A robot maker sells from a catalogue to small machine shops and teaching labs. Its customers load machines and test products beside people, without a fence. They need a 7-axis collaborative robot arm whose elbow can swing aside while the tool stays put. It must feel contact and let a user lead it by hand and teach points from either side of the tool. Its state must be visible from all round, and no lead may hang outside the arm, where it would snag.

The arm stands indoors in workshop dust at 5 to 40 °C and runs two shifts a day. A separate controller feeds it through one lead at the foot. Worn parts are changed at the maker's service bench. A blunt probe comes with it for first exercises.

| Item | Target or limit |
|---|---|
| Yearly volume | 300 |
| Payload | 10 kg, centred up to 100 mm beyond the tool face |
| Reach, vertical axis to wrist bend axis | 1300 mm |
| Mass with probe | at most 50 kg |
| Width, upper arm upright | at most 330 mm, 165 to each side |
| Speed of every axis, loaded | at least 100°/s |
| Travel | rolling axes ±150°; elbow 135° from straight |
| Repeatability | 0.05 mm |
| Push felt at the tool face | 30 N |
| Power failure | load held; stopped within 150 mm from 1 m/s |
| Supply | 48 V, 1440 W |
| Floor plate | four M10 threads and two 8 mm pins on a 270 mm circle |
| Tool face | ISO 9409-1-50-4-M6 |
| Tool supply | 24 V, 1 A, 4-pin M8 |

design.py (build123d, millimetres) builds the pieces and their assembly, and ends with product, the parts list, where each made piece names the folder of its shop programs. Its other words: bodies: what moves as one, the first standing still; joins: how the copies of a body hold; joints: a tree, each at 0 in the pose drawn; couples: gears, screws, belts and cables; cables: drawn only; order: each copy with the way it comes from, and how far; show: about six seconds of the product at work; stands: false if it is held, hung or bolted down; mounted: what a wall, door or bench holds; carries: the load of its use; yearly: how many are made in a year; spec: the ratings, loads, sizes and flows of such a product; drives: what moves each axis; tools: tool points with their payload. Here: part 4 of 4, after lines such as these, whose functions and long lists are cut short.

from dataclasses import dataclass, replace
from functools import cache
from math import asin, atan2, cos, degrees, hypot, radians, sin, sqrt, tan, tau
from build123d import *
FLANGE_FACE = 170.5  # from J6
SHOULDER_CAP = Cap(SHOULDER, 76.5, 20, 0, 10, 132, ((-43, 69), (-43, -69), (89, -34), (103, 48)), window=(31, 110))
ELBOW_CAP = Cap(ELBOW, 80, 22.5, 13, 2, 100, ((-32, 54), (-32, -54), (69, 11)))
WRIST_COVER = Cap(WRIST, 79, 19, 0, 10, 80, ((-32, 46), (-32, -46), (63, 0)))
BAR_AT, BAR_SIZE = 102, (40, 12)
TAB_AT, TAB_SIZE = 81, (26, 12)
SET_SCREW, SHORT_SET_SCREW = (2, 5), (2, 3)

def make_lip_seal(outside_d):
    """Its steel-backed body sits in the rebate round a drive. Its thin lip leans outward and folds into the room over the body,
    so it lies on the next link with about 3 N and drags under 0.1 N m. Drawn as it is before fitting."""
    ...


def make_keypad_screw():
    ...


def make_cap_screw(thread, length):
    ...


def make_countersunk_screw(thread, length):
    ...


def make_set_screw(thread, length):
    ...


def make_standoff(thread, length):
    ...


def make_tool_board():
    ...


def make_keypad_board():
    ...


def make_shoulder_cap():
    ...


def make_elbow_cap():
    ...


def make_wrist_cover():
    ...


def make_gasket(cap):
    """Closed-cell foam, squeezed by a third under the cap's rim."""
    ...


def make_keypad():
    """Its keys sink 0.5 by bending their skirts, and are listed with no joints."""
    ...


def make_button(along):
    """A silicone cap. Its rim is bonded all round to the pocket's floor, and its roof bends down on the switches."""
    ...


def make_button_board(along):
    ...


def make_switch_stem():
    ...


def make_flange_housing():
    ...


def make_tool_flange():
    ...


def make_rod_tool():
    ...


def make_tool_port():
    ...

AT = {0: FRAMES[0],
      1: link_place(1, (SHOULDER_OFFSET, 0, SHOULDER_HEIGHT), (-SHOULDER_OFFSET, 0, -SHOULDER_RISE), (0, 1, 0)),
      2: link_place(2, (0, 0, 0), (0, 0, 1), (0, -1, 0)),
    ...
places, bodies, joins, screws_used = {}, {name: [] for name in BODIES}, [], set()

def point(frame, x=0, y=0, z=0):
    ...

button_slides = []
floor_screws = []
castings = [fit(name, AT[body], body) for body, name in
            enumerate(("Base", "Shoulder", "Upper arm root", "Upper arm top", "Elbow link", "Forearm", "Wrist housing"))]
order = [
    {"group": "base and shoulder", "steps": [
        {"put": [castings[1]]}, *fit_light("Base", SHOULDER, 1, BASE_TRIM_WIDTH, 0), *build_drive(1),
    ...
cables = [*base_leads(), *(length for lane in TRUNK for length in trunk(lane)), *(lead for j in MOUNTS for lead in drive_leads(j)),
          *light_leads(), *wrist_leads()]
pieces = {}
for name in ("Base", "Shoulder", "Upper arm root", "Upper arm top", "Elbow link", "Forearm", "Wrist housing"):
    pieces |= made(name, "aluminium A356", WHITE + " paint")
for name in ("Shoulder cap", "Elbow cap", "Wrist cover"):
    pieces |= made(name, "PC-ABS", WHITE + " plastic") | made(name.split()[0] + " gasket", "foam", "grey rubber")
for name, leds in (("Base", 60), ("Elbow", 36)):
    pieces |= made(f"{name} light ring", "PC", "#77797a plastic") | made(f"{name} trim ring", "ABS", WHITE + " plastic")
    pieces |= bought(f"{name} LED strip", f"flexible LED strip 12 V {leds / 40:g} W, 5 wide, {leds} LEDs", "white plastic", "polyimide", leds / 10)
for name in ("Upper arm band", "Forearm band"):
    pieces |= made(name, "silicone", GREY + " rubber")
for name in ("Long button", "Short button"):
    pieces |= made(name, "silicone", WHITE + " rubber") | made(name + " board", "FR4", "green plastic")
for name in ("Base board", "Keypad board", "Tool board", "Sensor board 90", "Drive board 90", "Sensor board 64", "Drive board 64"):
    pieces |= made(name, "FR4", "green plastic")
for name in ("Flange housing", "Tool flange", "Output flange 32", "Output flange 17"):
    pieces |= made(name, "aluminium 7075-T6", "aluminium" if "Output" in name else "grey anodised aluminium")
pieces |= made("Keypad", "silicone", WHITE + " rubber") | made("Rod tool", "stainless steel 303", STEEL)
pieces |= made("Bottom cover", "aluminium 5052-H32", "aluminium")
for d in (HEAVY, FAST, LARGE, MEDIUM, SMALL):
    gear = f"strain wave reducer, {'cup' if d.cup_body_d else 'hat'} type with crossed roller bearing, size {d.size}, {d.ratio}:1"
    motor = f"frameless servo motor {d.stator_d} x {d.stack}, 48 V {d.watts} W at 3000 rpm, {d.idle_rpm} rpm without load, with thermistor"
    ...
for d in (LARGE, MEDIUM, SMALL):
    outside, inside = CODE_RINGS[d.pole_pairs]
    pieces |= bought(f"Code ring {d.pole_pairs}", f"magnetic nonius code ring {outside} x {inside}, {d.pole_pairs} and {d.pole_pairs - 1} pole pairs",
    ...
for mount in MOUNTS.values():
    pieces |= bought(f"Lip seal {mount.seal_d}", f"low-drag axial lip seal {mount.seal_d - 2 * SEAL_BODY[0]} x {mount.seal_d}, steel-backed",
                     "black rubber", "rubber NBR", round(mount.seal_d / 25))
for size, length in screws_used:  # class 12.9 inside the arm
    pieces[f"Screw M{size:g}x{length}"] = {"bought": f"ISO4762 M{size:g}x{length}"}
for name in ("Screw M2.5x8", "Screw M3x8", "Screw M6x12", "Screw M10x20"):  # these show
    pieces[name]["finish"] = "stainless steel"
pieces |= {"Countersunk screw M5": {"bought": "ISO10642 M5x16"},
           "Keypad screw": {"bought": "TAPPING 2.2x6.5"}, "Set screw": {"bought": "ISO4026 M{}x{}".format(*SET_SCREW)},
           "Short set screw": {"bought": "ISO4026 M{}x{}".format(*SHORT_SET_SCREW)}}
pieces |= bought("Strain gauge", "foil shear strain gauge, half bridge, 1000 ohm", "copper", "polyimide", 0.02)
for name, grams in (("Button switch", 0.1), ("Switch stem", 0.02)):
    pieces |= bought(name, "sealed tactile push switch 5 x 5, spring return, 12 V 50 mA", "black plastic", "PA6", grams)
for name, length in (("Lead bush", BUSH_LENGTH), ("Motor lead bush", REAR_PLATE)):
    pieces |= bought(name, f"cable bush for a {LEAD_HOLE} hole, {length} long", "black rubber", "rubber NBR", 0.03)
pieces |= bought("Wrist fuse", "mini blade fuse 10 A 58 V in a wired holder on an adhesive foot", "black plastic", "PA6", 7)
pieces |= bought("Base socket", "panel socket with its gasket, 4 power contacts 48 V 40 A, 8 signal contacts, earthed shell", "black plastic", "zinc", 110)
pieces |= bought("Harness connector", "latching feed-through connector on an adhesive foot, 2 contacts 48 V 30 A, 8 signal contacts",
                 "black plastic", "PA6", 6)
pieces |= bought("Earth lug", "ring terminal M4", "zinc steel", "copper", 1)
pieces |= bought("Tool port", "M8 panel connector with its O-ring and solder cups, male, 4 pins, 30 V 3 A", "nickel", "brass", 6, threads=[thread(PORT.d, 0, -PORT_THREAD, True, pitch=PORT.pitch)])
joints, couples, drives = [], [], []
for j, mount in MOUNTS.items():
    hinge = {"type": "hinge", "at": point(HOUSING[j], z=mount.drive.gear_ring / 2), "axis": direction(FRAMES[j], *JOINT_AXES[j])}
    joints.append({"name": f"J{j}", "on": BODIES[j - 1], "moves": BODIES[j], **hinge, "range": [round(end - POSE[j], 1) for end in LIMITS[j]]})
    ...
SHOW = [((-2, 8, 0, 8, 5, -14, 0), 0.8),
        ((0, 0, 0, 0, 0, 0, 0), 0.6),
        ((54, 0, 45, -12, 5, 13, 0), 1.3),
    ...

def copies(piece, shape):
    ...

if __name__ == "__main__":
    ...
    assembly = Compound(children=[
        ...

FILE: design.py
        *copies("Switch stem", make_switch_stem()),  # Switch stem
        *copies("Long button", make_button(BAR_AT)),  # Long button
        *copies("Short button", make_button(TAB_AT)),  # Short button
        *copies("Long button board", make_button_board(BAR_AT)),  # Long button board
        *copies("Short button board", make_button_board(TAB_AT)),  # Short button board
        *copies("Lip seal 86", make_lip_seal(86)),  # Lip seal 86
        *copies("Flange housing", make_flange_housing()),  # Flange housing
        *copies("Tool port", make_tool_port()),  # Tool port
        *copies("Tool board", make_tool_board()),  # Tool board
        *copies("Tool flange", make_tool_flange()),  # Tool flange
        *copies("Shoulder gasket", make_gasket(SHOULDER_CAP)),  # Shoulder gasket
        *copies("Shoulder cap", make_shoulder_cap()),  # Shoulder cap
        *copies("Elbow gasket", make_gasket(ELBOW_CAP)),  # Elbow gasket
        *copies("Elbow cap", make_elbow_cap()),  # Elbow cap
        *copies("Wrist gasket", make_gasket(WRIST_COVER)),  # Wrist gasket
        *copies("Wrist cover", make_wrist_cover()),  # Wrist cover
        *copies("Keypad", make_keypad()),  # Keypad
        *copies("Keypad board", make_keypad_board()),  # Keypad board
        *copies("Keypad screw", make_keypad_screw()),  # Keypad screw
        *copies("Rod tool", make_rod_tool()),  # Rod tool
        *copies("Countersunk screw M5", make_countersunk_screw(5, 16)),  # Countersunk screw M5
        *copies("Screw M10x20", make_cap_screw(10, 20)),  # Screw M10x20
        *copies("Screw M2.5x12", make_cap_screw(2.5, 12)),  # Screw M2.5x12
        *copies("Screw M2.5x20", make_cap_screw(2.5, 20)),  # Screw M2.5x20
        *copies("Screw M2.5x5", make_cap_screw(2.5, 5)),  # Screw M2.5x5
        *copies("Screw M2.5x8", make_cap_screw(2.5, 8)),  # Screw M2.5x8
        *copies("Screw M2x12", make_cap_screw(2, 12)),  # Screw M2x12
        *copies("Screw M3x10", make_cap_screw(3, 10)),  # Screw M3x10
        *copies("Screw M3x12", make_cap_screw(3, 12)),  # Screw M3x12
        *copies("Screw M3x20", make_cap_screw(3, 20)),  # Screw M3x20
        *copies("Screw M3x25", make_cap_screw(3, 25)),  # Screw M3x25
        *copies("Screw M3x30", make_cap_screw(3, 30)),  # Screw M3x30
        *copies("Screw M3x5", make_cap_screw(3, 5)),  # Screw M3x5
        *copies("Screw M3x8", make_cap_screw(3, 8)),  # Screw M3x8
        *copies("Screw M4x12", make_cap_screw(4, 12)),  # Screw M4x12
        *copies("Screw M4x16", make_cap_screw(4, 16)),  # Screw M4x16
        *copies("Screw M4x30", make_cap_screw(4, 30)),  # Screw M4x30
        *copies("Screw M4x40", make_cap_screw(4, 40)),  # Screw M4x40
        *copies("Screw M4x6", make_cap_screw(4, 6)),  # Screw M4x6
        *copies("Screw M5x20", make_cap_screw(5, 20)),  # Screw M5x20
        *copies("Screw M5x35", make_cap_screw(5, 35)),  # Screw M5x35
        *copies("Screw M5x45", make_cap_screw(5, 45)),  # Screw M5x45
        *copies("Screw M6x12", make_cap_screw(6, 12)),  # Screw M6x12
        *copies("Screw M6x20", make_cap_screw(6, 20)),  # Screw M6x20
        *copies("Screw M6x25", make_cap_screw(6, 25)),  # Screw M6x25
        *copies("Screw M6x40", make_cap_screw(6, 40)),  # Screw M6x40
        *copies("Screw M8x30", make_cap_screw(8, 30)),  # Screw M8x30
        *copies("Set screw", make_set_screw(*SET_SCREW)),  # Set screw
        *copies("Short set screw", make_set_screw(*SHORT_SET_SCREW)),  # Short set screw
        *copies("Standoff M2.5x18", make_standoff(2.5, 18)),  # Standoff M2.5x18
        *copies("Standoff M2.5x7", make_standoff(2.5, 7)),  # Standoff M2.5x7
        *copies("Standoff M2.5x5", make_standoff(2.5, 5)),  # Standoff M2.5x5
        *copies("Standoff M3x22", make_standoff(3, 22)),  # Standoff M3x22
        *copies("Standoff M3x13", make_standoff(3, 13)),  # Standoff M3x13
        *copies("Standoff M3x5", make_standoff(3, 5)),  # Standoff M3x5
    ])

product = {
    "name": "7-axis collaborative robot arm",
    "yearly": 300,
    "pieces": pieces,
    "bodies": bodies,
    "joins": joins,
    "joints": joints + button_slides,
    "couples": couples,
    "drives": drives,
    "tools": [{"on": "Tool flange-1", "at": point(AT[7], z=FLANGE_FACE), "payload_kg": 10}],
    "cables": cables,
    "order": order,
    "show": [{"move": {f"J{j}": angle for j, angle in enumerate(angles, 1)}, "seconds": seconds} for angles, seconds in SHOW],
    "stands": False,
    "mounted": ["Base-1", *floor_screws],  # on a steel plate with four M10 threads
    "carries": [{"on": ["Tool flange-1"], "newtons": 98}],
    "spec": {"grams": 45400, "volts": 48, "watts": 1440, "mates": [["Base-1", "PCD 270"], ["Tool flange-1", "PCD 50"]]},  # 45 kg and the rod tool
}
